**Kick-off: one-module combined breaker for homes**

Electricians upgrading house boards want overload, short-circuit and earth-leakage protection on every circuit, but the boards have only one module of width per circuit. We will make a compact RCBO that switches line and neutral together. It is a mid-priced product, 500,000 a year.

**Ratings (IEC 61009-1).** 230 V, 50 Hz, 16 A, curve C, 30 mA type A, fault current 6 kA. At 30 °C it holds 18.1 A and trips within an hour at 23.2 A. It trips instantly somewhere between 80 and 160 A, and on leakage between 15 and 30 mA. Our markets accept leakage protection that needs the mains to work. It must trip even if the handle is held on. When off, the contacts stand at least 4 mm apart. A button tests the leakage function.

**Fit.** 35 x 7.5 mm rail to IEC 60715, removable with a screwdriver. Width no more than the 18 mm module. The front is no more than 45 mm high, to suit board cut-outs to DIN 43880. Height up to 95 mm, and depth up to 85 mm over the handle at any point of its swing.

**Wiring.** Supply enters above and load below, line on the left. Each of the four terminals takes 1 to 10 mm2, or a comb busbar pin of 4 x 1.5 x 13.5 mm, tightened to 1.2 Nm with a No. 2 cross bit.

**Use.** Indoors, -5 to 40 °C, side by side with similar units. Heat loss at 16 A stays under 5 W. One finger works the handle with less than 15 N.

**Making it.** We are a wiring-device maker with our own tool room. Tooling is affordable at this volume; hand time is not. Internal parts must load from one side, and no more than one heavy conductor may be welded once it is in the enclosure.

**Design reasoning**

**Two poles in 18 mm**

Width governs everything. I take 17.8 mm so that a row of units does not creep off its pitch. Two side walls of 1.1 mm and a 1 mm partition between the poles leave 7.3 mm for each pole. The terminal cage is 7 mm wide outside and 5 mm inside, so it just fits. A two-module case would make all of this easy, but the boards have no room for it.

Height and depth are freer. I use 86 mm of height. The terminals take the top and bottom, the arc chambers the rear, and the handle and mechanism the front. Three things are too wide for one pole, so they pass through openings in the partition: the trip magnet, the switching mechanism and the leakage sensor. The sensor's case is 15.2 mm across, in 15.6 mm between the side walls.

**One magnet for two kinds of fault**

Short circuit and leakage both have to release the latch. Two magnets would be simplest electrically. The yoke of the first already measures 13 x 18 x 9 mm, and no second block of that size is free. So one moving core serves two coils: a heavy coil of 6.75 turns for the load current, and inside it a fine coil of 800 turns for the leakage trip.

The heavy coil is on the supply side of the line contact and the fine coil on the load side, so their insulation must hold when the breaker is off. The bobbin's flanges are 3.7 mm deep, and polyester tape covers the fine coil and both flanges. That gives about 4 mm of surface path.

The core spring sets the short-circuit threshold. It has 0.28 mm wire, a 2.02 mm mean diameter and 16 coils, which gives 0.46 N/mm. Compressed from 13 to 8.9 mm, it holds the core back with 1.9 N. I estimate that the core starts at about 95 A and the latch lets go at about 110 A, near the middle of the 80 to 160 A band.

For leakage, I consider a relay driven by the fault current alone. The sensor core has a section of 1.85 x 4.5 = 8.3 mm2. At 1.2 T and 50 Hz that is about 2.2 mV a turn, so 30 mA yields at most some 66 microwatts. That leaves no margin for a relay, and the relay would need its own space. I use an electronic detector on a small board, with a 1,000-turn sensing winding. The price is that it needs mains, from an estimated 130 V up, and both supply wires intact.

**Slow overload**

A bimetal strip carries the load current and pulls the latch. It is 1.2 mm thick, and the pull rod sits 25 mm from the clamped end. With a specific deflection of 20.8e-6 per kelvin, the 0.9 mm needed to trip takes 0.9 x 1.2 / (20.8e-6 x 25²) = 83 K. Half the length would need four times that rise, which the plastic around it could not stand.

Heating goes with current squared, so 23.2 A heats the strip 1.64 times as much as 18.1 A. The trip point must be set within that window on each unit. An M2 screw in the steel bracket bears on the steel foot of the arc runner, so no plastic can creep under the screw. How far swelling of the PA6 case moves the latch is to be worked out. A 1.5 mm hole in the case admits the key.

The strip is not compensated for room temperature. At 40 °C, 73 K remain of the 83 K, so the trip current falls by about 6%. At -5 °C it rises by about 19%, as 118 K are needed.

**Closing, holding and letting go**

The handle swings 90° and pushes a wire link. The link pushes a pawl, whose nose rests on the latch, so pawl and lever turn together. Once on, the crank stands 23° past the line of the link, and the contact springs hold the handle there. If the latch moves away, the pawl folds and the lever opens even with the handle held. Linking the handle straight to the lever would save the pawl, its pin, the latch and their spring, but a held handle would then hold the contacts closed.

One lever carries both contact arms, insulated from each other. Its pivots are moulded in one piece with it, because a steel pin through it would bridge the poles. The neutral tip sits 0.4 mm lower than the line tip, so neutral makes first and breaks last. The lever and pawl are glass-filled PA6. The latch is glass-filled PBT, which takes up little water and so keeps its catching face in place.

**Breaking 6 kA**

Each fixed contact is fed from the front, so the current runs back along it and forward again along the arm. This loop drives the arc rearward and up a horn into steel plates. The line pole has nine plates and the neutral five, which makes ten and six gaps. At roughly 25 V a gap that is 250 V and 150 V, together 400 V against a mains peak of 325 V. Nine plates in the neutral too would take 6.4 mm from the 15 mm wide circuit board behind them. An earth fault bypasses the neutral pole, so however many plates that has, only the line pole's 250 V limits it. That is below the mains peak, so the 6 kA test must also be run as an earth fault, through the line pole alone. Before that, a let-through sum must show that 250 V is enough, or the line chute needs 13 plates for 350 V.

**Terminals and rail**

An M4 screw at 1.2 Nm pulls with about 1.5 kN. It bears on the copper plate and draws a steel cage forward, which squeezes the wire against the plate's rear face. The cage opens to 6 mm and travels 5.9 mm, so it closes on 1 mm2 as well as on 10 mm2. The wire pocket is 13.55 mm deep for the 13.5 mm comb pin. The acetal rail clip moves 3.5 mm against its spring, and a screwdriver slot in its end draws it down.

**Making half a million**

- The case parts are moulded in flame-retardant PA6 and drawn across the width with 0.5° of draft. Slides form the terminal openings.
- The bent conductor strips come from progressive dies, so each keeps one thickness: 1.2 mm copper bent to 1 mm inside, and 1 mm steel bent to 0.8 mm. At 4.6 mm wide, the copper carries 16 / 5.5 = 2.9 A/mm2, and 3.5 A/mm2 where the neutral strip is notched for the wire duct.
- Springs, link and heavy coil are formed from wire. Rivets, terminal screws and the magnet's two cores are cold-headed.
- The two pivot pins and the calibration screw are bought to ISO standards.

**Order of assembly**

The magnet, the thermal release and the line path are joined in fixtures first. The line shell then lies open, and everything goes in from the neutral side: pivot pin, magnet, line path, arc chute, handle, partition, opening spring. The neutral parts follow, then the test parts, board, wire duct, covers and clip. The neutral conductor has to be threaded through the sensor, so its last end is welded in the case, to a plate tail left free for the tongs. The neutral shell closes the stack, and nine rivets enter from the line side.

**Check against the brief**

- Width: met, 17.8 mm of 18. Height: met, 86 mm of 95. Depth: met, 75 mm at rest and about 77.5 mm in mid-swing, of 85.
- Front: not shown, as 45 mm is the limit itself; the nose must be drawn smaller by its moulding tolerance. Rail: met, a 35.5 mm recess and a clip released by screwdriver.
- Terminals: met on size for wire, with supply above and line on the left. The comb pin has only 0.05 mm to spare in depth, less than the pocket's moulding tolerance, so the pocket must be deeper. The 1.2 Nm is to be tested.
- Open contacts: met, 5.3 mm at the line tips and 4.9 mm at the neutral. The neutral arc runner comes to 4.1 mm from its fixed contact, so its tolerances must be summed against the 4 mm, or the runner set back.
- Trip with the handle held: provided by the pawl, to be tested.
- Overload, short-circuit and leakage limits, the test function, 6 kA and the temperature range, also between loaded neighbours: to be tested.
- Heat: estimated at 3.9 W, to be tested. Handle: estimated at 8 N to close, to be tested.
- Loading from one side: met for all internal parts. Welds in the case: met, one.
- Cost: not costed. Hand time: not worked out, with seven fine wires to lay by hand.

Some weak spots stay open. The contacts close only as fast as the hand moves, so welding on a fault must be ruled out or a snap action added. No window shows their state. Surface paths to the rivets are about 6 mm, and about 5 mm from the neutral arm. On the lacquered board they fall to 1.5 mm between the pads of one component, so the lacquer must be qualified or the pads spread. Walls thin to about 0.6 mm at the rivet sleeves and in the wire duct, where their insulation is still to be proved. The unit cannot be repaired and is replaced whole.

design.py (build123d, millimetres) builds the pieces and their assembly, and ends with product, the parts list, where each made piece names the folder of its shop programs. Its other words: bodies: what moves as one, the first standing still; joins: how the copies of a body hold; joints: a tree, each at 0 in the pose drawn; stops: copies that meet at the end of a range; loops: pins that close a linkage; couples: gears, screws, belts and cables; followers: pushed along until they touch; springs: their two ends; order: each copy with the way it comes from, and how far; show: about six seconds of the product at work; stands: false if it is held, hung or bolted down; mounted: what a wall, door or bench holds; bends: pressed aside as the other moves; in_place: wound, tied or threaded where it sits; yearly: how many are made in a year; spec: the ratings, loads, sizes and flows of such a product; turn: leaves its place by turning; tools: tool points with their payload; harnesses: wires and cables with their ends, holds and runs, cut to length. Part 1 of 2:

FILE: design.py
"""Compact 1P+N RCBO for the 35 mm rail: 230 V, C16, 6 kA, 30 mA type A."""
from math import acos, atan2, degrees, hypot

from build123d import *


# Case frame: x from the back to the front, y up, z from the partition toward the line side.
STAND = Rot(90, 0, 0)
LINE, NEUTRAL = 1, -1
DRAFT = 0.5
FIT, PLAY = 0.1, 0.15  # a side: fixed seats, running faces
UP = (Align.CENTER, Align.CENTER, Align.MIN)

# Case
HEIGHT, HALF = 86, 8.9
MID = HEIGHT / 2
SHOULDER, NOSE, FRONT, FACE_R = 49.8, 45, 69.3, 195  # DIN 43880 nose
SLOPE = [(0, 4.8), (14.8, 0.7), (15.8, 0)]
FLOOR, RAIL, RAIL_T, RECESS, LIP = 5.5, 35, 1, 35.5, 1.1  # IEC 60715 hat rail 35 x 7.5
HOOK, HEEL = MID + RAIL / 2, 24.2
SIDE, RIM, RIB, SEPTUM, REBATE = 1.1, 1.2, 0.9, 1, 0.5  # walls
INSIDE = HALF - SIDE
COVER, COVER_REACH, COVER_GAP = 0.9, 30, 6.5
KEYS = [(48.9, 69.5, 0), (67.8, 58.9, 5), (48.9, 18.5, 0), (68.3, 36.5, -2)]  # dovetails: x, y, angle
GROOVE_X, GROOVE_PITCH, GROOVES = 26.7, 1, 6
TRUSS = [[(1, 17.7), (1.9, 17.7), (5.4, 21.2), (5.4, 22.7), (1, 22.7)],
         [(1, 14.5), (4.4, 10.9), (5.4, 10.9), (5.4, 19), (4.4, 19), (1, 15.6)],
         [(1, 5.7), (5.4, 4.4), (5.4, 8.7), (1.9, 12.2), (1, 12.2)]]
TRUSS_DEPTH = 2.9
MID_RIVET, NOSE_RIVET, FOOT_RIVET, CHIN_RIVET = (35.2, 40.8), (65.7, 55.2), (7.2, 6.9), (65.4, 23.1)
SLEEVED_RIVETS = [MID_RIVET, (47.7, 2.1), (47.7, 83.9), (23, 83.9), (46.7, 14), (7.1, 67.6)]  # beside live parts
PLAIN_RIVETS = [NOSE_RIVET, FOOT_RIVET]
RIVETS = [CHIN_RIVET, *SLEEVED_RIVETS, *PLAIN_RIVETS]
RIVET_D, RIVET_HEAD, RIVET_HOLE, SINK, SINK_D, BOSS_R = 1.6, 3.1, 1.7, 0.7, 3.5, 1.7
SLEEVE_R, SLEEVE_Z, SOCKET_R = 1.45, 4, 2.25  # the partition's sleeves enter the bosses: 6 mm of creepage
VENTS = [4, 7, 10]

# Terminals
SCREW_Y, POLE, ACCESS = 7, 4.15, 6
MOUTH_X, MOUTH_W, LEAD_IN, POCKET = 26, 5.4, 0.5, 13.55  # takes the 4 x 1.5 x 13.5 pin of a comb busbar, or 10 mm2
THREAD, PITCH, SHANK, HEAD_D, HEAD_H = 4, 0.7, 9.6, 6.5, 2.8  # M4
CROSS, CROSS_CONE = (4.4, 1, 2), (3.4, 2)  # for an ISO 4757 no. 2 bit: length, width and depth of the wings; the core at top and floor
COLLAR_X, TONGUE_X = 46.75, 49.1  # the heads stay 3 mm down their holes, and 6 mm apart round the partition's tongue
CAGE_X, CAGE_T, CAGE_R, CAGE_L, CAGE_TRAVEL = 27, 1, 0.5, 9, 5.9
SERRATION, SERRATIONS, CAGE_SERRATIONS = (0.15, 0.6, 2.4), (-2.5, 0, 2.5), (-3.1, -0.7)  # depth, width, length; places
CAGE = [(8, -2.25), (8, 3), (-0.5, 3), (-0.5, -3), (9.1, -3), (9.1, 3)]  # lapped double under the thread
GUARD_Z, GUARD_L, GUARD_W, GUARD_RELIEF = 2, 6.7, 4, 0.5  # a tongue that shuts the mouth behind the rising cage

# Middle lines of the conducting strips
BAR_T, BAR_W, BAR_R, PLATE_X, FEED_X, TAIL_X = 1.2, 4.6, 1, 33.6, 35.4, 38.2
HORN = [(PLATE_X, 60), (PLATE_X, 47), (29.6, 41.5)]
LOWER_PLATE = [(PLATE_X, 1.5), (PLATE_X, 20.5)]
UPPER_PLATE = [(PLATE_X, HEIGHT - 1.5), (PLATE_X, 71), (TAIL_X, 66.4), (TAIL_X, 61)]
LINE_CONTACT = [*HORN, (HORN[-1][0], 37.6), (TAIL_X, 37.6), (TAIL_X, 43)]
# both tips are fed from the front, so that contact and arm form a loop that blows the arc up the horn
NEUTRAL_CONTACT = [UPPER_PLATE[0], (PLATE_X, 71.5), (FEED_X, 69.3), (FEED_X, 46), (TAIL_X, 42.6), (TAIL_X, 37.2), (HORN[-1][0], 37.2), *HORN[::-1]]
TIP_X, TIP_Y, TIP = 33, {LINE: 36.5, NEUTRAL: 36.1}, (3.5, 1, 3.5)  # neutral makes first and breaks last
RUNNER_T, RUNNER_W, RUNNER_R, FOOT_X, FOOT_Y, BRACKET_Y = 1, 6, 0.8, 11, 28.5, 25
LINE_RUNNER = [(17.4, 60), (17.4, 42), (28.5, 31.5), (28.5, FOOT_Y), (FOOT_X, FOOT_Y)]
NEUTRAL_RUNNER = [(23.8, 60), (23.8, 37), (28.5, 31.5), (28.5, 23)]
BRACKET = [(27, FOOT_Y - RUNNER_T), (23.2, FOOT_Y - RUNNER_T), (21, BRACKET_Y), (FOOT_X, BRACKET_Y)]
BIMETAL_X, BIMETAL_L, BIMETAL_T, BIMETAL_W, BIMETAL_Z = 16, 31.2, 1.2, 4.4, 5.2
BIMETAL_Y, BIMETAL_ROOT, BIMETAL_BEND = BRACKET_Y - (RUNNER_T + BIMETAL_T) / 2, 5.5, 2.3  # 1 mm at the pull rod; it trips at 0.9
ADJUST, ADJUST_D, ADJUST_L, KEY_HOLE = (13.5, FOOT_Y - RUNNER_T / 2, 4.8), 2, 5, 1.5  # calibration screw: its tip; about 0.8 mm a turn at the pull rod
PULL_X, PULL_D, PULL_BEND, PULL_ROD = 46.45, 0.8, 1, [(0, -1, 1), (0, -1, -3.1), (0, 4.6, -3.1), (0, 4.6, -5.1)]

# Arc chutes
CHUTE_Y, CHUTE_L, ARC_T, ARC_W, ARC_PITCH, ARC_TAB, CHEEK_T = 54, 12, 0.8, 5.6, 1.6, 4, 0.5
CHUTES = {LINE: (25.5, 9), NEUTRAL: (28.7, 5)}  # middle, plates

# Solenoid
COIL_X, BOBBIN_Y, BOBBIN_L, BORE, TUBE, FLANGE, FLANGE_T = 45, 43, 14.7, 5.4, 7, 8.5, 3.7
COIL_WIRE, COIL_R, COIL_PITCH, COIL_TURNS, COIL_BEND, COIL_START = 1.6, 5.4, 1.72, 6.75, 2, 1.5
YOKE_T, YOKE_W, YOKE_R, WRAP_T = 1.5, 9, 0.8, 0.2
YOKE = [(40.5, 42.25), (52.75, 42.25), (52.75, 58.75), (40.5, 58.75)]
YOKE_FEET = [(42.2, 42.25), (52.6, 44), (51, 58.75)]
POLE_D, POLE_L, STROKE, CORE_D, CORE_L, ROD_D, ROD_L, ROD_GRIP = 5.35, 6, 2.4, 5.2, 9.6, 1.5, 14.7, 3
SPRING_BORE, POLE_HOLE, COLLAR, TRIP_STROKE = 2.5, POLE_D - 0.1, 0.8, 1.3
CORE_HOLE = 6  # the bobbin guides the core clear of the yoke
SPRING_SEAT, CORE_TOP = -1.3, BOBBIN_Y + POLE_L + STROKE + CORE_L

# Toroid and board
TOROID_AT, TOROID_D, TOROID_BORE, TOROID_L, TOROID_WALL = (15.5, 15), 15.2, 5.6, 6.5, 0.8
RING_D, RING_BORE, RING_L, LAYER = 12.2, 8.5, 4.5, 0.45
BOARD_AT, BOARD_W, BOARD_H, BOARD_T = (22, 30, -1.7), 15, 39.8, 1
BOARD = [(0, 0), (BOARD_W, 0), (BOARD_W, 35.2), (12.5, 35.2, 0.5), (12.5, BOARD_H), (1.2, BOARD_H), (0, BOARD_H - 1.2)]
BOARD_FEET = [(20.9, 59.7), (20.9, 35), (7.2, 42)]
DUCT, DUCT_Z, DUCT_WALL = (22.25, 63, 37.1, 67.6), -5.7, 0.6  # between its collars; its underside
DUCT_NOTCH = (DUCT[1] - FIT, DUCT[3] + FIT, -BAR_W / 2, POLE + DUCT_Z + FIT / 2)  # in the neutral contact

# Handle
PIVOT, BULGE_R, DRUM_R, DRUM = (66, 47), 6.7, 6.5, 2.85
OFF, SWING, GRIP_AT, GRIP_R, GRIP_HALF, GRIP_BORE = -45, 90, 8.8, 2.6, 8.6, 2.1
CRANK_R, CRANK_OFF, DRUM_PEG, SPRING_POST = 4.7, 185, (-4, 2.3), (-4.7, 7.2)
SLOT = DRUM + PLAY

# Lever, pawl, latch and arms, in the lever's frame
FULCRUM, LEVER_OFF = (52.5, 31), 12
PIN_D, PIN_L, PIN_BORE, HUB_D, HUB_BORE, HUB, WEB, LEAF = 2, 16, 2.1, 4.2, 4.3, 6.3, (-3, -1), (-0.9, 1.3)
CROSSBAR, CROSSBAR_R, BUTTRESS, KNUCKLE, KNUCKLE_R = (-5.8, 3.1), 1.6, 1.2, (6.5, 2), 2
PAWL_AT, PAWL_R, PAWL_NOSE, PAWL_EYE, PAWL_PEG = 11.4, 6, 122, (-1, 3.2), (-3.5, 1.5)
PAWL_PIN, PAWL_W = (-4, 2), 3.1
RESET, TRIPPED, PAWL_TURN = 8, 55, 70  # from its stop: on the latch, tripped, and as the handle falls back through dead centre
TAKE_UP, DEAD_CENTRE = 2, 62  # the handle's angles at RESET and at PAWL_TURN
LATCH_R, LATCH_FLANK, LATCH_TURN, LATCH_PEG, LATCH_FLOOR = 9.65, 27, 6.5, (4.8, 4.3), -0.1
ARM, ARM_W, ARM_T, ARM_Z, EYE_R, ARM_TAIL = [(0, 0), (-10, 0), (-19.8, 2.4)], 3, 1.2, 3.7, 3.7, 6.8
LINK_D, LINK_Z, LINK_BEND, LINK_HOLE = 1.2, 4, 1.3, 1.3
PEG_R, POST_R, SPRING_Z, ARM_TURN = 0.7, 1.2, 7.1, 9
GUIDE_X, GUIDE_Y, GUIDE_GAP = 39.35, (26.8, 35.3), ARM_T + 0.4  # each arm runs in a slot of its arc chamber's front wall

# Test button and rail clip
BUTTON_X, BUTTON_Y, BUTTON_H, BUTTON_Z, BUTTON_W, BUTTON_TRAVEL = 70.1, 62.5, 2.3, -3.6, 5.8, 1.2
BUTTON_BACK, BUTTON_STOP, TEST_POST, TEST_PEG, TEST_Z = 61.3, 62.6, (56.5, 61.2), (-4, 1.4), -3.4
TEST_CONTACT, TEST_T, TEST_W, TEST_R = [(55.6, 55), (55.6, 41), (53.85, 38.6), (53.85, 36.7)], 0.3, 7.1, 0.6
TEST_NOTCHES = [(35, 45.5, 2.85, TEST_W / 2), (35, 45.5, -TEST_W / 2, 0.15)]  # from y to y and z to z; they leave its finger
CLIP_X, CLIP_T, CLIP_W, CLIP_Y, CLIP_NOSE, CLIP_TRAVEL = 3.8, 2.7, 9.5, 1.4, 28, 3.5
CLIP_RAMP = 25  # one straight ramp, from below the edge of the widest rail
CLIP_GRIP, CLIP_WEDGE = 27, 0.15  # where the catch stands a lip's thickness off the floor, and its slope
CLIP_WINDOW, CLIP_NOTCH = (8, 18), (12, 19)

# Compression springs: wire, outside, active coils, free and fitted length
OPENING_SPRING = (0.45, 3.6, 7, 11, 8.6)
CORE_SPRING = (0.28, 2.3, 16, 13, POLE_L + STROKE - COLLAR - SPRING_SEAT)  # gives at about 95 A; about 110 A turns the latch
CLIP_SPRING = (0.5, 4, 7, 11.5, CLIP_WINDOW[1] - CLIP_WINDOW[0])

# Middle lines of the ribs
WIRE_RIB, CAGE_RIB, GUARD_RIB = POCKET + RIB / 2, SCREW_Y + CAGE_L / 2 + 0.2 + RIB / 2, SCREW_Y - GUARD_Z + CAGE_T / 2 + 0.2 + RIB / 2
POCKET_RIBS = [[(19.1, 0.7), (19.1, GUARD_RIB), (25.45, GUARD_RIB), (25.45, WIRE_RIB), (32.9, WIRE_RIB)],
               [(34.75, POCKET + RIB), (34.75, CAGE_RIB), (44.6, CAGE_RIB)], *[[(x, 0.7), (x, 2.3)] for x in (34.75, 41)]]
TERMINAL_RIBS = [*POCKET_RIBS, *[[(x, HEIGHT - y) for x, y in rib] for rib in POCKET_RIBS], [(32.8, 21.05), (34.4, 21.05)]]
HEAD_SEAT_X, HEAD_SEAT_T = 43.2, 1.1  # they take the screwdriver's push
HEAD_SEATS = [[(HEAD_SEAT_X, MID + way * y) for y in span] for span in ((31, 33.8), (38.2, 42.3)) for way in (1, -1)]
LINE_RIBS = [[(6.2, 29.55), (27.45, 29.55), (27.45, 31.05), (16.4, 41.55), (16.4, 60.55), (17.9, 60.55)],
             [(33, 60.55), (34.7, 60.55)], [(8.5, 67.6), (28, 67.6)], [(GUIDE_X, GUIDE_Y[1]), (GUIDE_X, 38.3)],
             [(34.7, 46), (34.7, 62.5), (37.1, 65.9), (32.45, 70.55), (32.45, HEIGHT - WIRE_RIB)],
             [(49.5, 40.9), (54.1, 40.9), (54.1, 60.1), (49.5, 60.1)], *[[(44, y), (48, y)] for y in (CAGE_RIB, HEIGHT - CAGE_RIB)]]
NEUTRAL_RIBS = [[(1, 70.4), (21.1, 70.4), (22.8, 68.7), (22.8, 29.45), (20, 29.45)], [(6, 29.45), (10, 29.45)], [(22.8, 60.55), (24.3, 60.55)],
                [(36.55, HEIGHT - CAGE_RIB), (36.55, 46.4), (GUIDE_X, 43), (GUIDE_X, GUIDE_Y[1])],
                [(22.8, 36.6), (27.45, 31.15), (27.45, 28.5)], *[[(41, y), (HEAD_SEAT_X, y)] for y in (1.8, HEIGHT - 1.8)],
                [(44, HEIGHT - CAGE_RIB), (COLLAR_X - FIT, HEIGHT - CAGE_RIB)], [(27.5, 23.9), (27.5, 22.5), (29.5, 22.5), (29.5, 23.9)],
                [(49.5, 60.1), (53.3, 60.1), (54.95, 58.2), (54.95, 41.5)],
                [(BUTTON_STOP, 60.8), (66.5, 60.8)], [(58.6, 55.85), (60.7, 55.85), (60.7, 54.5)]]  # under the button's stem and its finger
TEST_HOOK, TEST_PROP = [(54.95, 55.55), (56.25, 55.55), (56.25, 54)], (56.5, 46.3)
WINDOW = [(40.35, 28), (46, 22.1), (FRONT, 22.1), (FRONT, 50), (57.5, 50), (57.5, 41.35), (53.6, 41.35), (53.6, 58.6), (52.6, 59.65), (47.8, 59.65),
          (47.8, CORE_TOP), (40.35, CORE_TOP), (40.35, 58.4), (38.7, 57.6), (38.7, 44.7), (40.35, 44)]  # for solenoid and mechanism
CRADLE = [[(15, 21), (15, 9)], [(22.5, 9), (22.5, 13)]]


def polar(r, angle):
    return Vector(r, 0).rotate(Axis.Z, angle)


def bearing(point):
    return degrees(atan2(point[1], point[0])) % 360


def wrap(point, reach, end):
    """Where a coil's first (end = 1) or last leg (-1) leaves it, to pass a point that lies so far out from the axis."""
    return bearing(point) + end * degrees(acos(reach / hypot(*point)))


LEVER = Pos(FULCRUM) * Rot(0, 0, LEVER_OFF)
PAWL_ON_LEVER = Pos(PAWL_AT, 0) * Rot(0, 0, -RESET)
PAWL = LEVER * PAWL_ON_LEVER
PAWL_STOP = (PAWL_ON_LEVER * Rot(0, 0, bearing(PAWL_EYE)) * Pos(2.4, -PAWL_W / 2 - PEG_R)).position
CRANK = Vector(PIVOT) + polar(CRANK_R, CRANK_OFF)
EYE = (PAWL * Pos(PAWL_EYE)).position
SEAT = ((LEVER * Pos(KNUCKLE)).position.X, MID - NOSE / 2 + COVER + RIM + 1.1, WEB[0])
SOLENOID = Pos(COIL_X, BOBBIN_Y) * Rot(-90, 0, 0)
TOROID = Pos(TOROID_AT) * Rot(0, 90, 0)

# Wound wires: wire, coil radius, pitch, angles and lengths of the two legs, hooks along the axis
CONTACT_SPRING = dict(wire=0.9, r=2.7, pitch=1, angles=(wrap(CROSSBAR, 4.75, 1), wrap((-9.5, -1.97), 2.7, -1) + 720),
                      legs=(5.6, 9.3), hooks=(0, 2.2), bend=1.4)
LATCH_SPRING = dict(wire=0.35, r=3.35, pitch=0.38, legs=(8.3, 5.7),  # returns both the pawl and the latch
                    angles=(wrap(tuple((PAWL_ON_LEVER * Pos(PAWL_PEG)).position), 4.22, 1), wrap(LATCH_PEG, 4.22, -1) + 1080))
HANDLE_SPRING = dict(wire=0.4, r=2.5, pitch=0.45, legs=(8.7, 4),
                     angles=(wrap(SPRING_POST, 3.85, 1), wrap(DRUM_PEG, 3.4, -1) + OFF + 1800))
TEST_SPRING = dict(wire=0.4, r=1.6, pitch=0.45, angles=(0, wrap(TEST_PEG, 2.5, -1) + 1080), legs=(12.5, 5))
HEAVY_COIL = dict(wire=COIL_WIRE, r=COIL_R, pitch=COIL_PITCH, angles=(-90, 360 * COIL_TURNS - 90),
                  legs=(COIL_R, COIL_R), hooks=(-5.3, 9), bend=COIL_BEND)


# Sketches and features that several pieces share

def patch(x0, y0, x1, y1):
    with BuildSketch() as sketch:
        with Locations((x0, y0)):
            Rectangle(x1 - x0, y1 - y0, align=Align.MIN)
    return sketch.sketch


def rounded(*corners):
    """A polygon, counter-clockwise; a third number rounds its corner."""
    with BuildSketch() as sketch:
        Polygon(*[c[:2] for c in corners], align=None)
        for x, y, *radius in corners:
            if radius:
                fillet(sketch.vertices().sort_by_distance((x, y, 0))[0], radius[0])
    return sketch.sketch


def discs(radius, *centres):
    with BuildSketch() as sketch:
        with Locations(*centres or [(0, 0)]):
            Circle(radius)
    return sketch.sketch


def band(path, thickness, radius=0.2):
    """A strip or rib seen on edge, with this radius inside its bends."""
    ways = [(Vector(b) - a).normalized() for a, b in zip(path, path[1:])]
    left, right = [], []
    for point, before, after in zip(path, ways[:1] + ways, ways + ways[-1:]):
        mitre = (before + after).rotate(Axis.Z, 90) * thickness / 2 / (1 + before.dot(after))
        turn = before.cross(after).Z
        for edge, side in ((left, 1), (right, -1)):
            corner = mitre * side + point
            edge.append((corner.X, corner.Y, radius + thickness * (turn * side < 0)) if turn else (corner.X, corner.Y))
    return rounded(*right, *left[::-1])


def prism(sketch, z0, z1, taper=0):
    """The sketch from z0 to z1; with a taper it narrows toward z1."""
    solids = []
    for face in sketch.faces():
        with BuildPart() as part:
            extrude(face, abs(z1 - z0), dir=(0, 0, z1 - z0))
            if taper:
                draft(part.faces().filter_by(Plane.XY, reverse=True), Plane.XY, taper if z1 > z0 else -taper)
        solids.append(Pos(0, 0, z0) * part.solid())
    return Part(solids)


def strip(path, thickness, width, radius=0):
    return prism(band(path, thickness, radius), -width / 2, width / 2)


def notch(y0, y1, z0, z1):
    return prism(patch(0, y0, FRONT, y1), z0, z1)


def turned(*profile):
    with BuildPart() as part:
        with BuildSketch(Plane.XZ):
            add(rounded(*profile))
        revolve(axis=Axis.Z)
    return part.part


def ring(outside, bore, z0, z1):
    return turned((bore / 2, z0), (outside / 2, z0), (outside / 2, z1), (bore / 2, z1))


def coil_spring(wire, outside, coils, free, fitted):  # the room that its coils fill
    return ring(outside, outside - 2 * wire, 0, fitted)


def swept(path, wire):
    with BuildPart() as part:
        with BuildSketch(Plane(path @ 0, z_dir=path % 0)):
            Circle(wire / 2)
        sweep(path=path)
    return part.part


def bent(points, wire, bend):
    with BuildLine() as path:
        FilletPolyline(*points, radius=bend)
    return swept(path.wire(), wire)


def wound(wire, r, pitch, angles, legs, hooks=(0, 0), bend=0):
    rise = pitch * (angles[1] - angles[0]) / 360
    with BuildLine() as path:
        add(Edge.make_helix(pitch, rise, r).rotate(Axis.Z, angles[0]))
        for angle, leg, hook, way, z in zip(angles, legs, hooks, (-90, 90), (0, rise)):
            root = polar(r, angle) + (0, 0, z)
            tip = root + polar(leg, angle + way)
            FilletPolyline(root, tip, tip + (0, 0, hook), radius=bend) if hook else Line(root, tip)
    return swept(path.wire(), wire)


# Case

def nose(inset=0):
    with BuildSketch() as sketch:
        add(patch(MID, MID - NOSE / 2 + inset, FRONT + 1, MID + NOSE / 2 - inset))
        add(discs(FACE_R - inset).rotate(Axis.Z, 180).moved(Pos(FRONT - FACE_R, MID)), mode=Mode.INTERSECT)
        fillet(sketch.vertices().group_by(Axis.X)[-1], max(1.2 - inset, 0.3))
    return sketch.sketch


def cover_band():
    """Both nose covers seen from the side."""
    with BuildSketch() as sketch:
        add(nose())
        add(patch(MID, MID - COVER_REACH, SHOULDER, MID + COVER_REACH))
        add([nose(COVER), patch(0, 0, SHOULDER - COVER, HEIGHT)], mode=Mode.SUBTRACT)
        with Locations(PIVOT):
            Rectangle(2 * BULGE_R, 2 * COVER_GAP, mode=Mode.SUBTRACT)
    return sketch.sketch


def outline():
    back, step, base = SLOPE
    with BuildSketch() as sketch:
        add(rounded((*back, 2), step, (*base, 2), (SHOULDER, 0, 1), (SHOULDER, HEIGHT, 1), (base[0], HEIGHT, 2),
                    (step[0], HEIGHT - step[1]), (0, HEIGHT - back[1], 1.2), (0, HOOK - 2.5, 1), (2, HOOK - 2.5, 1),
                    (FLOOR - LIP, HOOK), (FLOOR, HOOK), (FLOOR, HOOK - RECESS), (FLOOR - LIP, HOOK - RECESS),
                    (4, HEEL), (0, HEEL, 0.6)))
        add([nose(), discs(BULGE_R, PIVOT)])
        add(cover_band(), mode=Mode.SUBTRACT)
    return sketch.sketch


def room(wall=RIM):
    """What lies inside a rim of this thickness."""
    back, step, base = SLOPE
    front = SHOULDER - COVER - wall
    lower = [(step[0] + 0.4, step[1] + wall), (base[0] + 0.6, wall), (front, wall)]
    with BuildSketch() as sketch:
        Polygon((FLOOR + wall, 3 + wall), *lower, *[(x, HEIGHT - y) for x, y in lower[::-1]],
                (wall, HEIGHT - back[1] - wall + 0.2), (wall, HOOK + wall), (FLOOR + wall, HOOK + wall), align=None)
        add([nose(COVER + wall), discs(BULGE_R - wall, PIVOT)])
    return sketch.sketch


def dovetails(play=0):
    with BuildSketch() as sketch:
        with Locations(*[Location((x, y), angle) for x, y, angle in KEYS]):
            Polygon((0.3, -0.7 - play), (0.3, 0.7 + play), (-RIM - 3 * play, 1.2 + 2 * play),
                    (-RIM - 3 * play, -1.2 - 2 * play), align=None)
    return sketch.sketch


def handle_slot():
    """Room for the drum and the stem; its two ends stop the handle."""
    with BuildSketch() as sketch:
        with Locations(PIVOT):
            Circle(DRUM_R + 0.25)
            for angle in (OFF, 0, OFF + SWING):
                Rectangle(GRIP_AT, 2 * GRIP_R, rotation=angle, align=(Align.MIN, Align.CENTER))
    return sketch.sketch


def rivet_sinks(grow=0):
    with BuildSketch() as sketch:
        add(discs(SINK_D / 2 + grow, *RIVETS))
        with Locations((SHOULDER, 0), (SHOULDER, HEIGHT)):
            RectangleRounded(8 + 2 * grow, 8 + 2 * grow, 1.2 + grow)
        with Locations(Vector(CHIN_RIVET) + (0.8, -0.8)):  # open to the corner
            Rectangle(4, 4)
    return sketch.sketch


def truss():
    """The braced pocket beside the rail clip."""
    with BuildSketch() as sketch:
        add([rounded(*pocket) for pocket in TRUSS])
        add(discs(2.7, FOOT_RIVET), mode=Mode.SUBTRACT)
    return sketch.sketch


def ribs(own):
    return [band(rib, RIB) for rib in TERMINAL_RIBS + own] + [band(seat, HEAD_SEAT_T) for seat in HEAD_SEATS]


def beds(side):
    """Low ledges that hold the copper strips, the runner and the chute by their edges, and leave every gap of the chute open."""
    runner = LINE_RUNNER if side == LINE else NEUTRAL_RUNNER
    return [(discs(0.6, (PLATE_X, 1.6), (PLATE_X, HEIGHT - 1.6), (PLATE_X, 12.5), (PLATE_X, HEIGHT - 12.5), (31.4, 44), (31.5, 37.4)), BAR_W),
            (discs(0.5, (runner[0][0], 45), (28.5, 30.2)), RUNNER_W),
            (discs(0.8, *[(CHUTES[side][0], CHUTE_Y + way * (CHUTE_L / 2 + 0.9)) for way in (1, -1)]), ARC_W - 1)]


def at_screws(x0, x1, reach):
    """A patch in front of the upper and of the lower screws."""
    return patch(x0, 2, x1, reach) + patch(x0, HEIGHT - reach, x1, HEIGHT - 2)


def arm_guide(z0, z1, joined):
    """One side of an arm's slot; it runs into the wall above it where both are of one piece."""
    return prism(band([(GUIDE_X, GUIDE_Y[0]), (GUIDE_X, GUIDE_Y[1] + (RIB if joined else -FIT))], RIB), z0, z1, DRAFT)


def slide_cores(side):
    """The openings that lie across the mould's pull: in the front, the top and the bottom of a shell."""
    with BuildPart() as front:
        with BuildSketch(Plane.YZ.offset(COLLAR_X - 0.3)):
            add(discs(ACCESS / 2, (SCREW_Y, side * POLE), (HEIGHT - SCREW_Y, side * POLE)))
        extrude(amount=40)
    opening = (PLATE_X - BAR_T / 2 - MOUTH_X, MOUTH_W)
    with BuildPart() as mouth, Locations(Plane.XZ * Pos(MOUTH_X + opening[0] / 2, side * POLE, -LEAD_IN)):
        Box(*[size + 2 * LEAD_IN for size in opening], 20, align=UP)
        chamfer(mouth.edges().group_by(Axis.Y)[-1], LEAD_IN)
        Box(*opening, 2)
    with BuildPart() as top:
        add(mouth.part.mirror(Plane.XZ.offset(-MID)))
        with BuildSketch(Plane.XZ.offset(6 - HEIGHT)):
            with Locations(*[(x, side * POLE) for x in VENTS]):
                Rectangle(1.2, 4)
        extrude(amount=-20)
    with BuildPart() as bottom:
        add(mouth.part)
        if side == LINE:
            with BuildSketch(Plane.XZ.offset(-4)):
                add(discs(KEY_HOLE / 2, (ADJUST[0], ADJUST[2])))  # for the calibration key; sealed with lacquer
            extrude(amount=20)
    return [front.part, top.part, bottom.part]


def shell(side):
    with BuildPart() as part:
        add(prism(outline(), 0, HALF, DRAFT))
        add([prism(room(), 0, INSIDE, DRAFT), prism(room(RIM - REBATE), 0, SEPTUM / 2)], mode=Mode.SUBTRACT)
        with BuildSketch(Plane.XY.offset(INSIDE)):  # backing under the rivet heads
            add(rivet_sinks(0.7))
            add(room(RIM - REBATE), mode=Mode.INTERSECT)
        extrude(amount=-0.5)
        add(prism(discs(BOSS_R, *PLAIN_RIVETS), INSIDE, SEPTUM / 2, DRAFT))
        add(prism(discs(BOSS_R - FIT, CHIN_RIVET), INSIDE, 0, DRAFT))
        add([prism(shape, INSIDE, SEPTUM / 2, DRAFT) for shape in (discs(SOCKET_R, *SLEEVED_RIVETS) & room(RIM - REBATE), at_screws(COLLAR_X, 48, CAGE_RIB + 0.3))])
        add(prism(at_screws(COLLAR_X, TONGUE_X + FIT, CAGE_RIB + FIT), 0, SEPTUM / 2), mode=Mode.SUBTRACT)
        add(arm_guide(INSIDE, ARM_Z + GUIDE_GAP / 2, side == LINE))
        add(prism(discs(HUB_D / 2, PIVOT, FULCRUM), INSIDE, HUB + PLAY))
        stop = LEVER * Pos(CROSSBAR) * Pos(polar(CROSSBAR_R + POST_R, bearing(CROSSBAR) + 90))
        add(prism(discs(POST_R, stop.position), INSIDE, 6))  # stops the open lever
        add([*[prism(band(rib, RIB), INSIDE, 4.9) for rib in CRADLE], prism(discs(PEG_R, *YOKE_FEET), INSIDE, YOKE_W / 2 + FIT / 2, DRAFT)])
        for ledges, width in beds(side):
            add(prism(ledges, INSIDE, POLE + width / 2))
        x, y, z = SEAT
        r = OPENING_SPRING[1] / 2 + PLAY
        seat = band([(x, y - 0.4), (x, y + 1.5)], RIB)
        if side == LINE:  # its channel holds the opening spring before the case is shut
            add(prism(patch(x - r - RIB, y - RIB, x + r + RIB, y + 1.5) - patch(x - r, y + FIT, x + r, y + 2), INSIDE, z - r + FIT, DRAFT))
            add([prism(seat, INSIDE, z + r, DRAFT), prism(patch(x - r - RIB, y - 1.5, x + r + RIB, y - 0.5), INSIDE, SEPTUM / 2, DRAFT)])
            add([prism(rib, INSIDE, SEPTUM / 2, DRAFT) for rib in ribs(LINE_RIBS)])
            add(prism(discs(PEG_R, (29.75, 30)), INSIDE, 6))  # keeps the runner's knee on its rib
            add(prism(band([(60, 40.5), (66, 40.5)], RIB), INSIDE, LINK_Z + LINK_D / 2 + 0.2))  # keeps the link in
        else:
            add(prism(band([(x, y - 1.5), (x, y + 1.5)], RIB), INSIDE, r - z))
            add(prism(discs(2.1, TEST_POST) - discs(POST_R + FIT, TEST_POST), INSIDE, 0.3 - TEST_Z, DRAFT))
            add(prism(discs(PEG_R, *BOARD_FEET), INSIDE, BOARD_T - BOARD_AT[2], DRAFT))
            add(prism(patch(TEST_POST[0] - 1, 62.7, BUTTON_BACK - BUTTON_TRAVEL, 63.8), INSIDE, 4.9))  # stops the pressed button
            add(prism(patch(BUTTON_BACK - BUTTON_TRAVEL, BUTTON_Y - BUTTON_H / 2 - PLAY, FRONT, BUTTON_Y + BUTTON_H / 2 + PLAY),
                      0, BUTTON_W / 2 - BUTTON_Z + PLAY, DRAFT), mode=Mode.SUBTRACT)
        add([prism(handle_slot(), 0, SLOT), prism(dovetails(FIT / 2), 0, SLOT)], mode=Mode.SUBTRACT)
        add([prism(discs(RIVET_HOLE / 2, *RIVETS), HALF, 0, -DRAFT), prism(rivet_sinks(), HALF, HALF - SINK),
             prism(discs(SLEEVE_R + FIT, *SLEEVED_RIVETS), 0, SLEEVE_Z + FIT, DRAFT),
             prism(discs(PIN_D / 2, PIVOT) + discs(PIN_BORE / 2, FULCRUM), 0, PIN_L / 2 + FIT)], mode=Mode.SUBTRACT)
        # T-slot of the rail clip, with the lug that ends its travel and the pocket of its spring
        x0, x1, wing = CLIP_X - CLIP_T / 2 - PLAY, CLIP_X + CLIP_T / 2 + PLAY, CLIP_W / 2 + PLAY
        add([prism(patch(x0, 0, x1, HEEL + 2), 0, wing, DRAFT), prism(patch(1, 17, CLIP_X, HEEL + 1), 0, 2.6),
             prism(patch(CLIP_X - 2.1, CLIP_WINDOW[0], CLIP_X + 2.1, CLIP_WINDOW[1] + 0.5), 0, 2.1)], mode=Mode.SUBTRACT)
        add(prism(patch(x0 - FIT, CLIP_NOTCH[0], x1 + FIT, CLIP_NOTCH[1] - CLIP_TRAVEL), wing, wing - 1))
        add(prism(patch(CLIP_X + 2.1, CLIP_WINDOW[0], FLOOR + RIM, CLIP_WINDOW[1] + 1.5), 0, SEPTUM / 2))
        add(prism(truss(), HALF, HALF - TRUSS_DEPTH), mode=Mode.SUBTRACT)
        with BuildSketch(Plane.XY.offset(HALF)):  # cooling grooves
            with Locations((GROOVE_X, MID)), GridLocations(GROOVE_PITCH, 1, GROOVES, 1):
                Rectangle(GROOVE_PITCH / 2, HEIGHT)
            add(rivet_sinks(0.7), mode=Mode.SUBTRACT)
        extrude(amount=-0.2, mode=Mode.SUBTRACT)
        if side == NEUTRAL:
            mirror(about=Plane.XY, mode=Mode.REPLACE)
        add(slide_cores(side), mode=Mode.SUBTRACT)
    return part.part


def make_line_shell():
    return shell(LINE)


def make_neutral_shell():
    return shell(NEUTRAL)


def make_partition():
    x, y = TOROID_AT
    face = -SEPTUM / 2
    with BuildPart() as part:
        add([prism(rib, face, -INSIDE, DRAFT) for rib in ribs(NEUTRAL_RIBS)])
        add(prism(room(RIM + FIT), 0, -INSIDE, DRAFT), mode=Mode.INTERSECT)
        add(prism(rivet_sinks(0.8), -INSIDE, 0.6 - INSIDE), mode=Mode.SUBTRACT)
        add(prism(patch(DUCT[0], DUCT[1] - FIT, DUCT[2], DUCT[3] + FIT), -INSIDE, DUCT_Z), mode=Mode.SUBTRACT)
        with BuildSketch():
            add([room(RIM - REBATE + FIT), at_screws(COLLAR_X, TONGUE_X, CAGE_RIB)])
            add([rounded(*WINDOW), handle_slot(), discs(BULGE_R + 0.3, PIVOT), dovetails(FIT), discs(RIVET_HOLE / 2, *RIVETS),
                 patch(0, 0, FLOOR + RIM + FIT, CLIP_WINDOW[1] + 2),
                 patch(x - FIT, y - TOROID_D / 2 - FIT, x + TOROID_L + FIT, y + TOROID_D / 2 + FIT),
                 patch(x - 5, y - 0.5, x + 12, y + 5.5)], mode=Mode.SUBTRACT)
        extrude(amount=SEPTUM / 2, both=True)
        for side in (LINE, NEUTRAL):
            add(prism(discs(SLEEVE_R, *SLEEVED_RIVETS), 0, side * SLEEVE_Z, DRAFT))
            add(arm_guide(side * SEPTUM / 2, side * (ARM_Z - GUIDE_GAP / 2), side == NEUTRAL))
        add(prism(discs(RIVET_HOLE / 2, *SLEEVED_RIVETS), -SLEEVE_Z, SLEEVE_Z), mode=Mode.SUBTRACT)
        # seats of the test contact and of the test spring's short leg
        add([prism(band(TEST_HOOK, RIB, FIT) + discs(PEG_R, Vector(TEST_POST) + TEST_PEG), face, TEST_Z + 0.5),
             prism(discs(PEG_R, TEST_PROP), face, -POLE, DRAFT), prism(patch(55, 44.2, 56.2, TEST_NOTCHES[0][1] - FIT), face, -1.15)])
        for ledges, width in beds(LINE):
            add(prism(ledges & room(RIM + FIT), 0, POLE - width / 2))
        for ledges, width in beds(NEUTRAL):
            add(prism(ledges & room(RIM + FIT), 0, width / 2 - POLE))
        add(prism(discs(POST_R, *BOARD_FEET) & room(RIM + FIT), 0, BOARD_AT[2]))
        add(prism(discs(POST_R, TEST_POST, Vector(PIVOT) + SPRING_POST), 0, FIT - INSIDE, DRAFT))
    return part.part


def duct_channel():
    x0, y0, x1, y1 = DUCT
    return prism(patch(x0 - 1, y0 + DUCT_WALL, x1 + 1, y1 - DUCT_WALL), -INSIDE, DUCT_Z - DUCT_WALL)


def make_wire_duct():
    """Carries the fine wires across the neutral chute's exhaust; the shell is its lid, and its collars lap the notches in both walls."""
    x0, y0, x1, y1 = DUCT
    with BuildPart() as part:
        add(prism(patch(*DUCT), -INSIDE, DUCT_Z))
        add([prism(patch(x, y0 - 0.8, x + DUCT_WALL, y1 + 0.8), -INSIDE, DUCT_Z + 0.8) for x in (x0 - DUCT_WALL, x1)])
        add(duct_channel(), mode=Mode.SUBTRACT)
    return part.part


def button_window():
    half = BUTTON_W / 2 + PLAY
    return prism(patch(PIVOT[0], BUTTON_Y - BUTTON_H / 2 - PLAY, FRONT + 20, BUTTON_Y + BUTTON_H / 2 + PLAY), BUTTON_Z - half, BUTTON_Z + half)


def cover(index):
    with BuildPart() as part:
        profile = cover_band().faces().sort_by(Axis.Y)[index]
        add([prism(profile, 0, HALF, DRAFT), prism(profile, 0, -HALF, DRAFT)])
        extrude([key for key in dovetails().faces() if key.distance_to(profile) < FIT], DRUM, both=True)
        extrude(handle_slot(), HALF, both=True, mode=Mode.SUBTRACT)
        add(button_window(), mode=Mode.SUBTRACT)
    return part.part


def make_lower_cover():
    return cover(0)


def make_upper_cover():
    return cover(1)


def rivet_profile(rolled):
    r, grip, bore = RIVET_D / 2, HALF - SINK, 0.45
    tail = [(bore, -grip - 0.4), (1.4, -grip - 0.4, 0.3), (1.4, -grip), (r, -grip)] if rolled else [(bore, -grip - 1.2), (r, -grip - 1.2)]
    return [(0, 0.4 - grip), (bore, 0.4 - grip), *tail, (r, grip), (RIVET_HEAD / 2, grip), (RIVET_HEAD / 2, grip + 0.6, 0.2), (0, grip + 0.6)]


def make_rivet(rolled=True):
    return turned(*rivet_profile(rolled))


def make_rail_clip():
    """The lip of the IEC 60715 rail cams its nose down; its sloping catch then wedges the lip on the floor, short of the clip's stop."""
    def catch(y):
        return FLOOR - RAIL_T - CLIP_X + (CLIP_GRIP - y) * CLIP_WEDGE, y

    back, front, root, wing = -CLIP_T / 2, CLIP_T / 2, HEEL - PLAY, CLIP_NOSE - 0.7
    with BuildPart() as part:
        add(prism(rounded((back, CLIP_Y), (front, CLIP_Y), (front, root), catch(root), catch(wing), (0.1, wing), (back, 25.6, 1)), -CLIP_W / 2, CLIP_W / 2))
        add(prism(rounded((-2.65, 20.5), (0, 20.5), catch(root), catch(CLIP_NOSE), (0.15, CLIP_NOSE), (-2.65, CLIP_RAMP, 0.5)), -2.45, 2.45))
        with BuildSketch(Plane.YZ):
            add(patch(CLIP_WINDOW[0] - 0.5, -2.15, CLIP_WINDOW[1], 2.15))
            add(patch(CLIP_Y + 1, -2, CLIP_Y + 2.8, 2))  # screwdriver slot
            with Locations((sum(CLIP_NOTCH) / 2, 0)), GridLocations(1, CLIP_W, 1, 2):
                Rectangle(CLIP_NOTCH[1] - CLIP_NOTCH[0], 2)
        extrude(amount=CLIP_T, both=True, mode=Mode.SUBTRACT)
    return part.part


# Mechanism

def make_handle():
    """Its crank passes dead centre by 23 degrees, so that the contact springs hold it on with 4 N at the grip."""
    crank = polar(CRANK_R, CRANK_OFF - OFF)
    with BuildSketch() as grip:
        with Locations((GRIP_AT, 0)):
            Circle(GRIP_R - 0.2)
            Rectangle(3, 2 * GRIP_R - 0.1, align=(Align.MAX, Align.CENTER))
            with PolarLocations(GRIP_R - 0.7, 5, -80, 200):
                Circle(0.8)
            Circle(GRIP_R + 0.25, mode=Mode.INTERSECT)
        Circle(BULGE_R + PLAY, mode=Mode.SUBTRACT)
    with BuildPart() as part:
        with BuildSketch():
            Circle(DRUM_R)
            Rectangle(GRIP_AT - 0.8, 2 * GRIP_R, align=(Align.MIN, Align.CENTER))
        extrude(amount=DRUM, both=True)
        with BuildSketch(Plane.XY.offset(DRUM), Plane.XY.offset(-DRUM)):  # cored from both sides
            Circle(DRUM_R - 1.3)
            add([discs(HUB_D / 2), discs(1.9, crank), discs(1.1, DRUM_PEG)], mode=Mode.SUBTRACT)
        extrude(amount=2.1, both=True, mode=Mode.SUBTRACT)
        for side in (LINE, NEUTRAL):
            add([prism(grip.sketch, 0, side * GRIP_HALF, DRAFT), prism(discs(HUB_D / 2), side * DRUM, side * HUB, DRAFT)])
            add(prism(discs(GRIP_BORE / 2, (GRIP_AT, 0)), side * GRIP_HALF, 0, DRAFT), mode=Mode.SUBTRACT)
        add(prism(discs(PEG_R, DRUM_PEG), -DRUM, -HUB, DRAFT))
        extrude(discs(PIN_BORE / 2) + discs(LINK_HOLE / 2, crank), HALF, both=True, mode=Mode.SUBTRACT)
    return part.part


def link_path():
    span = (EYE - CRANK).length
    return [(0, 0, -0.6), (0, 0, LINK_Z), (span, 0, LINK_Z), (span, 0, -0.6)]


def make_link():
    return bent(link_path(), LINK_D, LINK_BEND)


def buttress(play=0):
    """The cross bar is oval where it passes the latch, against the steady push of the line contact spring."""
    with BuildSketch() as sketch, Locations(Vector(CROSSBAR) + (BUTTRESS / 2, 0)):
        SlotCenterToCenter(BUTTRESS, 2 * (CROSSBAR_R + play))
    return sketch.sketch


def make_contact_lever():
    """Carries both arms, the pawl and the latch; its cross bar drags the arms open."""
    with BuildPart() as part:
        with BuildSketch(Plane.XY.offset(WEB[0])):
            Circle(EYE_R)
            add(rounded((0, 0.6), (13.9, 0.6), (14, 3.5, 0.6), (9, 4.9), (-8.6, 4.9, 1.5), (-8.6, -3, 1.5), (0, -3)))
        extrude(amount=WEB[1] - WEB[0])
        for z, side in zip(WEB, (NEUTRAL, LINE)):
            add([prism(discs(HUB_D / 2), z, side * HUB, DRAFT), prism(discs(CROSSBAR_R, CROSSBAR), z, side * (INSIDE - PLAY), DRAFT)])
            add(prism(discs(PIN_D / 2), z, side * INSIDE))  # trunnions: a steel pin would bridge the poles
        add(prism(buttress(), WEB[1], -WEB[0], DRAFT))
        for z in (WEB[1], -4.8):
            add(prism(discs(KNUCKLE_R, KNUCKLE) + discs(2.2, (PAWL_AT, 0)), WEB[0], z, DRAFT))
        add(prism(discs(PEG_R, PAWL_STOP), WEB[1], LEAF[1]))
        with Locations(Pos(*KNUCKLE, WEB[0]) * Rot(0, 0, -2)):  # spigot in the opening spring
            Box(1.4, KNUCKLE_R + 1, 1.4, align=(Align.CENTER, Align.MAX, Align.CENTER))
        add(prism(discs(PIN_D / 2, (PAWL_AT, 0)), *PAWL_PIN), mode=Mode.SUBTRACT)
    return part.part


def make_pawl():
    with BuildPart() as part:
        with BuildSketch() as body:
            SlotCenterPoint(Vector(PAWL_EYE) / 2, PAWL_EYE, PAWL_W)
            Circle(2)
        with BuildSketch() as sector:  # its nose bears on the latch square to the fulcrum
            Circle(PAWL_R)
            Polygon((0, 0), polar(PAWL_R + 0.5, PAWL_NOSE - 32), polar(PAWL_R + 0.5, PAWL_NOSE), align=None, mode=Mode.INTERSECT)
        with BuildSketch() as lobe:
            SlotCenterPoint(Vector(PAWL_PEG) / 2, PAWL_PEG, 2.4)
        add([prism(shape.sketch, *LEAF) for shape in (sector, body, lobe)])
        add(prism(body.sketch + discs(PEG_R, PAWL_PEG), LEAF[1], DRUM, 2))
        add([prism(discs(PIN_BORE / 2), *PAWL_PIN), prism(discs(LINK_HOLE / 2, PAWL_EYE), -HALF, HALF)], mode=Mode.SUBTRACT)
    return part.part


def make_latch():
    """Props the pawl until the push rod or the bimetal's pull rod turns it away.
    The push rod then drives it on, with the cross bar, and knocks both contacts open."""
    with BuildLine() as hook_way:  # lost motion for the pull rod
        CenterArc((0, 0), 7, 184, 22)
    with BuildPart() as part:
        with BuildSketch(Plane.XY.offset(LEAF[0])):
            Polygon((0, 0), polar(12, LATCH_FLANK), polar(12, LATCH_FLANK + 10), (0, 4.5), align=None)
            Circle(LATCH_R, mode=Mode.INTERSECT)
            Polygon((2, 3), (-3.5, 7.6), (-10, 6.7), (-8.7, -1.5), (-4.5, -5.4), (0, -2), align=None)  # anvil for the push rod
            Circle(EYE_R)
            SlotArc(hook_way.wire(), 4.8)
            add([buttress(FIT + PLAY).rotate(Axis.Z, angle) for angle in (-2.1, 2.4 - LATCH_TURN)], mode=Mode.SUBTRACT)
        extrude(amount=LEAF[1] - LEAF[0])
        with BuildSketch(Plane.XY.offset(LATCH_FLOOR)):  # blind, to part the live rod from the neutral arm
            SlotArc(hook_way.wire(), 2.6)
        extrude(amount=HALF, mode=Mode.SUBTRACT)
        add(prism(discs(3.05) + discs(PEG_R, LATCH_PEG), LEAF[1], -WEB[0]))
        Cylinder(HUB_BORE / 2, 2 * HALF, mode=Mode.SUBTRACT)
    return part.part


def make_contact_arm():
    with BuildPart() as part:
        with BuildSketch() as blank:
            add([band(ARM, ARM_W, 5), band([(0, 0), (0, ARM_TAIL)], ARM_W), discs(ARM_W / 2, ARM[-1]), discs(EYE_R)])
            fillet(blank.vertices().filter_by(lambda v: v.X > -EYE_R), 0.6)
            Circle(HUB_BORE / 2, mode=Mode.SUBTRACT)
        extrude(amount=ARM_T / 2, both=True)
    return part.part


def make_test_button():
    """Its finger bends the test spring's long leg onto the test contact."""
    low, high = BUTTON_Y - BUTTON_H / 2, BUTTON_Y + BUTTON_H / 2
    finger = TEST_POST[0] + TEST_SPRING["r"] + TEST_SPRING["wire"] / 2
    profile = rounded((finger, 56.4, 0.3), (BUTTON_STOP, 56.4, 1), (BUTTON_STOP, low), (BUTTON_X, low, 0.3), (BUTTON_X, high, 0.3),
                      (BUTTON_BACK, high), (BUTTON_BACK, 57.8, 0.5), (finger, 57.8, 0.3))
    with BuildPart() as part:
        add([prism(profile, 0, way * BUTTON_W / 2, DRAFT) for way in (1, -1)])
    return part.part


def make_test_contact():
    """Its finger touches the neutral arm's tail only while the breaker is on, so a trip ends the test whichever end is supplied."""
    with BuildPart() as part:
        add(strip(TEST_CONTACT, TEST_T, TEST_W, TEST_R))
        add([notch(*sizes) for sizes in TEST_NOTCHES], mode=Mode.SUBTRACT)
    return part.part


def make_line_contact_spring():
    return wound(**CONTACT_SPRING).mirror(Plane.XY)


def make_neutral_contact_spring():
    return wound(**CONTACT_SPRING)


def make_latch_spring():
    return wound(**LATCH_SPRING)


def make_handle_spring():
    return wound(**HANDLE_SPRING)


def make_test_spring():
    return wound(**TEST_SPRING)


def make_opening_spring():
    return coil_spring(*OPENING_SPRING)


def make_core_spring():
    return coil_spring(*CORE_SPRING)


def make_clip_spring():
    return coil_spring(*CLIP_SPRING)


# Current paths

def serrations(places):
    depth, width, length = SERRATION
    with BuildPart() as part, Locations(*[(0, y) for y in places]):
        Box(2 * depth, width, length)
    return part.part


def terminal_strip(path, y):
    with BuildPart() as part:
        add(strip(path, BAR_T, BAR_W, BAR_R))
        add(Pos(PLATE_X - BAR_T / 2, y) * serrations(SERRATIONS), mode=Mode.SUBTRACT)
    return part.part


def make_cage():
    floor, bend = CAGE[2][0], CAGE_R + CAGE_T / 2
    root = GUARD_Z - bend - GUARD_RELIEF
    with BuildPart() as part:
        add(strip(CAGE, CAGE_T, CAGE_L, CAGE_R))
        add(prism(patch(floor - CAGE_T, -POLE, floor + bend + GUARD_RELIEF, POLE), root, CAGE_L), mode=Mode.SUBTRACT)
        add(Rot(90, 0, 0) * strip([(floor, root), (floor, GUARD_Z), (floor - GUARD_L, GUARD_Z)], CAGE_T, GUARD_W, CAGE_R))
        add(Pos(floor + CAGE_T / 2, 0) * Rot(90, 0, 0) * serrations(CAGE_SERRATIONS), mode=Mode.SUBTRACT)
        with BuildSketch(Plane.YZ.offset(CAGE[0][0])):
            Circle(THREAD / 2)
        extrude(amount=2 * CAGE_T, both=True, mode=Mode.SUBTRACT)
    return part.part


def cross_recess():
    with BuildSketch() as sketch:
        for angle in (0, 90):
            Rectangle(*CROSS[:2], rotation=angle)
    return sketch.sketch


def recess_core():
    top = SHANK + HEAD_H
    return [(CROSS_CONE[0] / 2, top), (CROSS_CONE[1] / 2, top - CROSS[2]), (0, top - CROSS[2])]


def make_terminal_screw():
    top = SHANK + HEAD_H
    with BuildPart() as part:
        add(turned((0, 0), (1.5, 0), (THREAD / 2, 0.5), (THREAD / 2, SHANK), (HEAD_D / 2, SHANK), (HEAD_D / 2, top, 0.8), *recess_core()))
        add(prism(cross_recess(), top, top - CROSS[2]), mode=Mode.SUBTRACT)  # the wings end square
        with Locations((0, 0, top)):
            Box(2 * HEAD_D, CROSS[1], 2 * CROSS[1], mode=Mode.SUBTRACT)
    return part.part


def make_lower_plate():
    return terminal_strip(LOWER_PLATE, SCREW_Y)


def make_upper_plate():
    return terminal_strip(UPPER_PLATE, HEIGHT - SCREW_Y)


def make_line_contact():
    return strip(LINE_CONTACT, BAR_T, BAR_W, BAR_R)


def make_neutral_contact():
    with BuildPart() as part:
        add(terminal_strip(NEUTRAL_CONTACT, HEIGHT - SCREW_Y))
        add(notch(*DUCT_NOTCH), mode=Mode.SUBTRACT)
    return part.part


def make_contact_tip():
    with BuildPart() as part:
        Box(*TIP)
        chamfer(part.edges().group_by(Axis.Y)[0], 0.2)
    return part.part


def make_line_runner():
    return strip(LINE_RUNNER, RUNNER_T, RUNNER_W, RUNNER_R)


def make_neutral_runner():
    return strip(NEUTRAL_RUNNER, RUNNER_T, RUNNER_W, RUNNER_R)


def make_bimetal_bracket():
    """Welded under the runner's foot, on which its screw bears: the setting is held by steel alone."""
    with BuildPart() as part:
        add(strip(BRACKET, RUNNER_T, RUNNER_W, RUNNER_R))
        with Locations((ADJUST[0], BRACKET_Y, ADJUST[2] - POLE)):
            Cylinder(ADJUST_D / 2, 2 * RUNNER_T, rotation=(90, 0, 0), mode=Mode.SUBTRACT)
    return part.part


def make_bimetal():
    return strip([(0, 0), (BIMETAL_L, 0)], BIMETAL_T, BIMETAL_W)


def make_pull_rod():
    return bent(PULL_ROD, PULL_D, PULL_BEND)

def make_arc_plate(staked=True):
    across = ARC_W + 2 * CHEEK_T
    with BuildPart() as part:
        with BuildSketch():
            RectangleRounded(ARC_W, CHUTE_L, 0.4)
            Rectangle(across if staked else across + 0.8, ARC_TAB)
            if staked:
                with GridLocations(across + 0.3, 1, 2, 1):
                    Rectangle(0.3, ARC_TAB + 1.3)
            add(rounded((-1.7, -CHUTE_L / 2 - 1), (1.7, -CHUTE_L / 2 - 1), (0, 2, 0.5)), mode=Mode.SUBTRACT)
        extrude(amount=ARC_T / 2, both=True)
    return part.part


def cheek(plates):
    with BuildPart() as part:
        with BuildSketch():
            RectangleRounded(plates * ARC_PITCH + 0.6, CHUTE_L, 0.4)
            with GridLocations(ARC_PITCH, 1, plates, 1):
                Rectangle(ARC_T, ARC_TAB, mode=Mode.SUBTRACT)
        extrude(amount=CHEEK_T / 2, both=True)
    return part.part


def make_line_cheek():
    return cheek(CHUTES[LINE][1])


def make_neutral_cheek():
    return cheek(CHUTES[NEUTRAL][1])


# Releases

def make_yoke():
    with BuildPart() as part:
        add(strip(YOKE, YOKE_T, YOKE_W, YOKE_R))
        for y, hole in ((YOKE[0][1], POLE_HOLE), (YOKE[2][1], CORE_HOLE)):
            with Locations((COIL_X, y)):
                Cylinder(hole / 2, 2 * YOKE_T, rotation=(90, 0, 0), mode=Mode.SUBTRACT)
    return part.part


def make_bobbin():
    """Its deep flanges keep the fine coil, on the load side, 4 mm along any path from the heavy coil."""
    with BuildPart() as part:
        Cylinder(FLANGE / 2, BOBBIN_L, align=UP)
        add(ring(FLANGE + 1, TUBE, FLANGE_T, BOBBIN_L - FLANGE_T), mode=Mode.SUBTRACT)
        Cylinder(BORE / 2, BOBBIN_L, align=UP, mode=Mode.SUBTRACT)
        add(prism(patch(-FLANGE, TUBE / 2 + FIT / 2, FLANGE, FLANGE), BOBBIN_L / 2, BOBBIN_L), mode=Mode.SUBTRACT)  # for the insulated leads
    return part.part


def make_leakage_coil():
    return ring(FLANGE, TUBE, FLANGE_T, BOBBIN_L - FLANGE_T)


def make_coil_wrap():
    """Polyester tape: the two coils lie on opposite sides of the open line contact."""
    return ring(FLANGE + 2 * WRAP_T, FLANGE, 0, BOBBIN_L)


def make_heavy_coil():
    return wound(**HEAVY_COIL)


def fixed_core_profile():
    r, seat, base = POLE_D / 2, SPRING_SEAT, -YOKE_T - 0.8
    return [(0, base), (r + 0.8, base), (r + 0.8, -YOKE_T), (r, -YOKE_T), (r, POLE_L), (SPRING_BORE / 2, POLE_L), (SPRING_BORE / 2, seat), (0, seat)]


def make_fixed_core():
    with BuildPart() as part:
        add(turned(*fixed_core_profile()))
        Cylinder(ROD_D / 2 + PLAY, BOBBIN_L, mode=Mode.SUBTRACT)
    return part.part


def moving_core_profile():
    r = (ROD_D + PLAY) / 2
    return [(0, ROD_GRIP), (r, ROD_GRIP), (r, 0), (CORE_D / 2, 0), (CORE_D / 2, CORE_L), (0, CORE_L)]


def make_moving_core():
    return turned(*moving_core_profile())


def make_push_rod():
    r, collar, face = ROD_D / 2, CORE_SPRING[1] / 2, ROD_L - ROD_GRIP
    return turned((0, 0), (r, 0, 0.3), (r, face - COLLAR), (collar, face - COLLAR), (collar, face), (r, face), (r, ROD_L, 0.3), (0, ROD_L))


def make_toroid_case():
    with BuildPart() as part:
        add(prism(discs(TOROID_D / 2), TOROID_L, 0, DRAFT))
        add(prism(discs(TOROID_D / 2 - TOROID_WALL), TOROID_L, TOROID_WALL, DRAFT), mode=Mode.SUBTRACT)
        add(prism(discs(TOROID_BORE / 2 + TOROID_WALL), 0, TOROID_L, DRAFT))
        add(prism(discs(TOROID_BORE / 2), 0, TOROID_L, DRAFT), mode=Mode.SUBTRACT)
    return part.part


def make_toroid_core():
    return ring(RING_D, RING_BORE, LAYER, LAYER + RING_L)


def make_toroid_winding():
    with BuildPart() as part:
        with BuildSketch(Plane.XZ), Locations(((RING_D + RING_BORE) / 4, LAYER + RING_L / 2)):
            RectangleRounded((RING_D - RING_BORE) / 2 + 2 * LAYER, RING_L + 2 * LAYER, LAYER)
            Rectangle((RING_D - RING_BORE) / 2, RING_L, mode=Mode.SUBTRACT)
        revolve(axis=Axis.Z)
        with Locations((0, (RING_D + RING_BORE) / 4, RING_L + LAYER)):  # where its start and its end meet
            Box(0.4, 1.6, 3 * LAYER, mode=Mode.SUBTRACT)
    return part.part


def make_board():
    return prism(rounded(*BOARD), 0, BOARD_T)
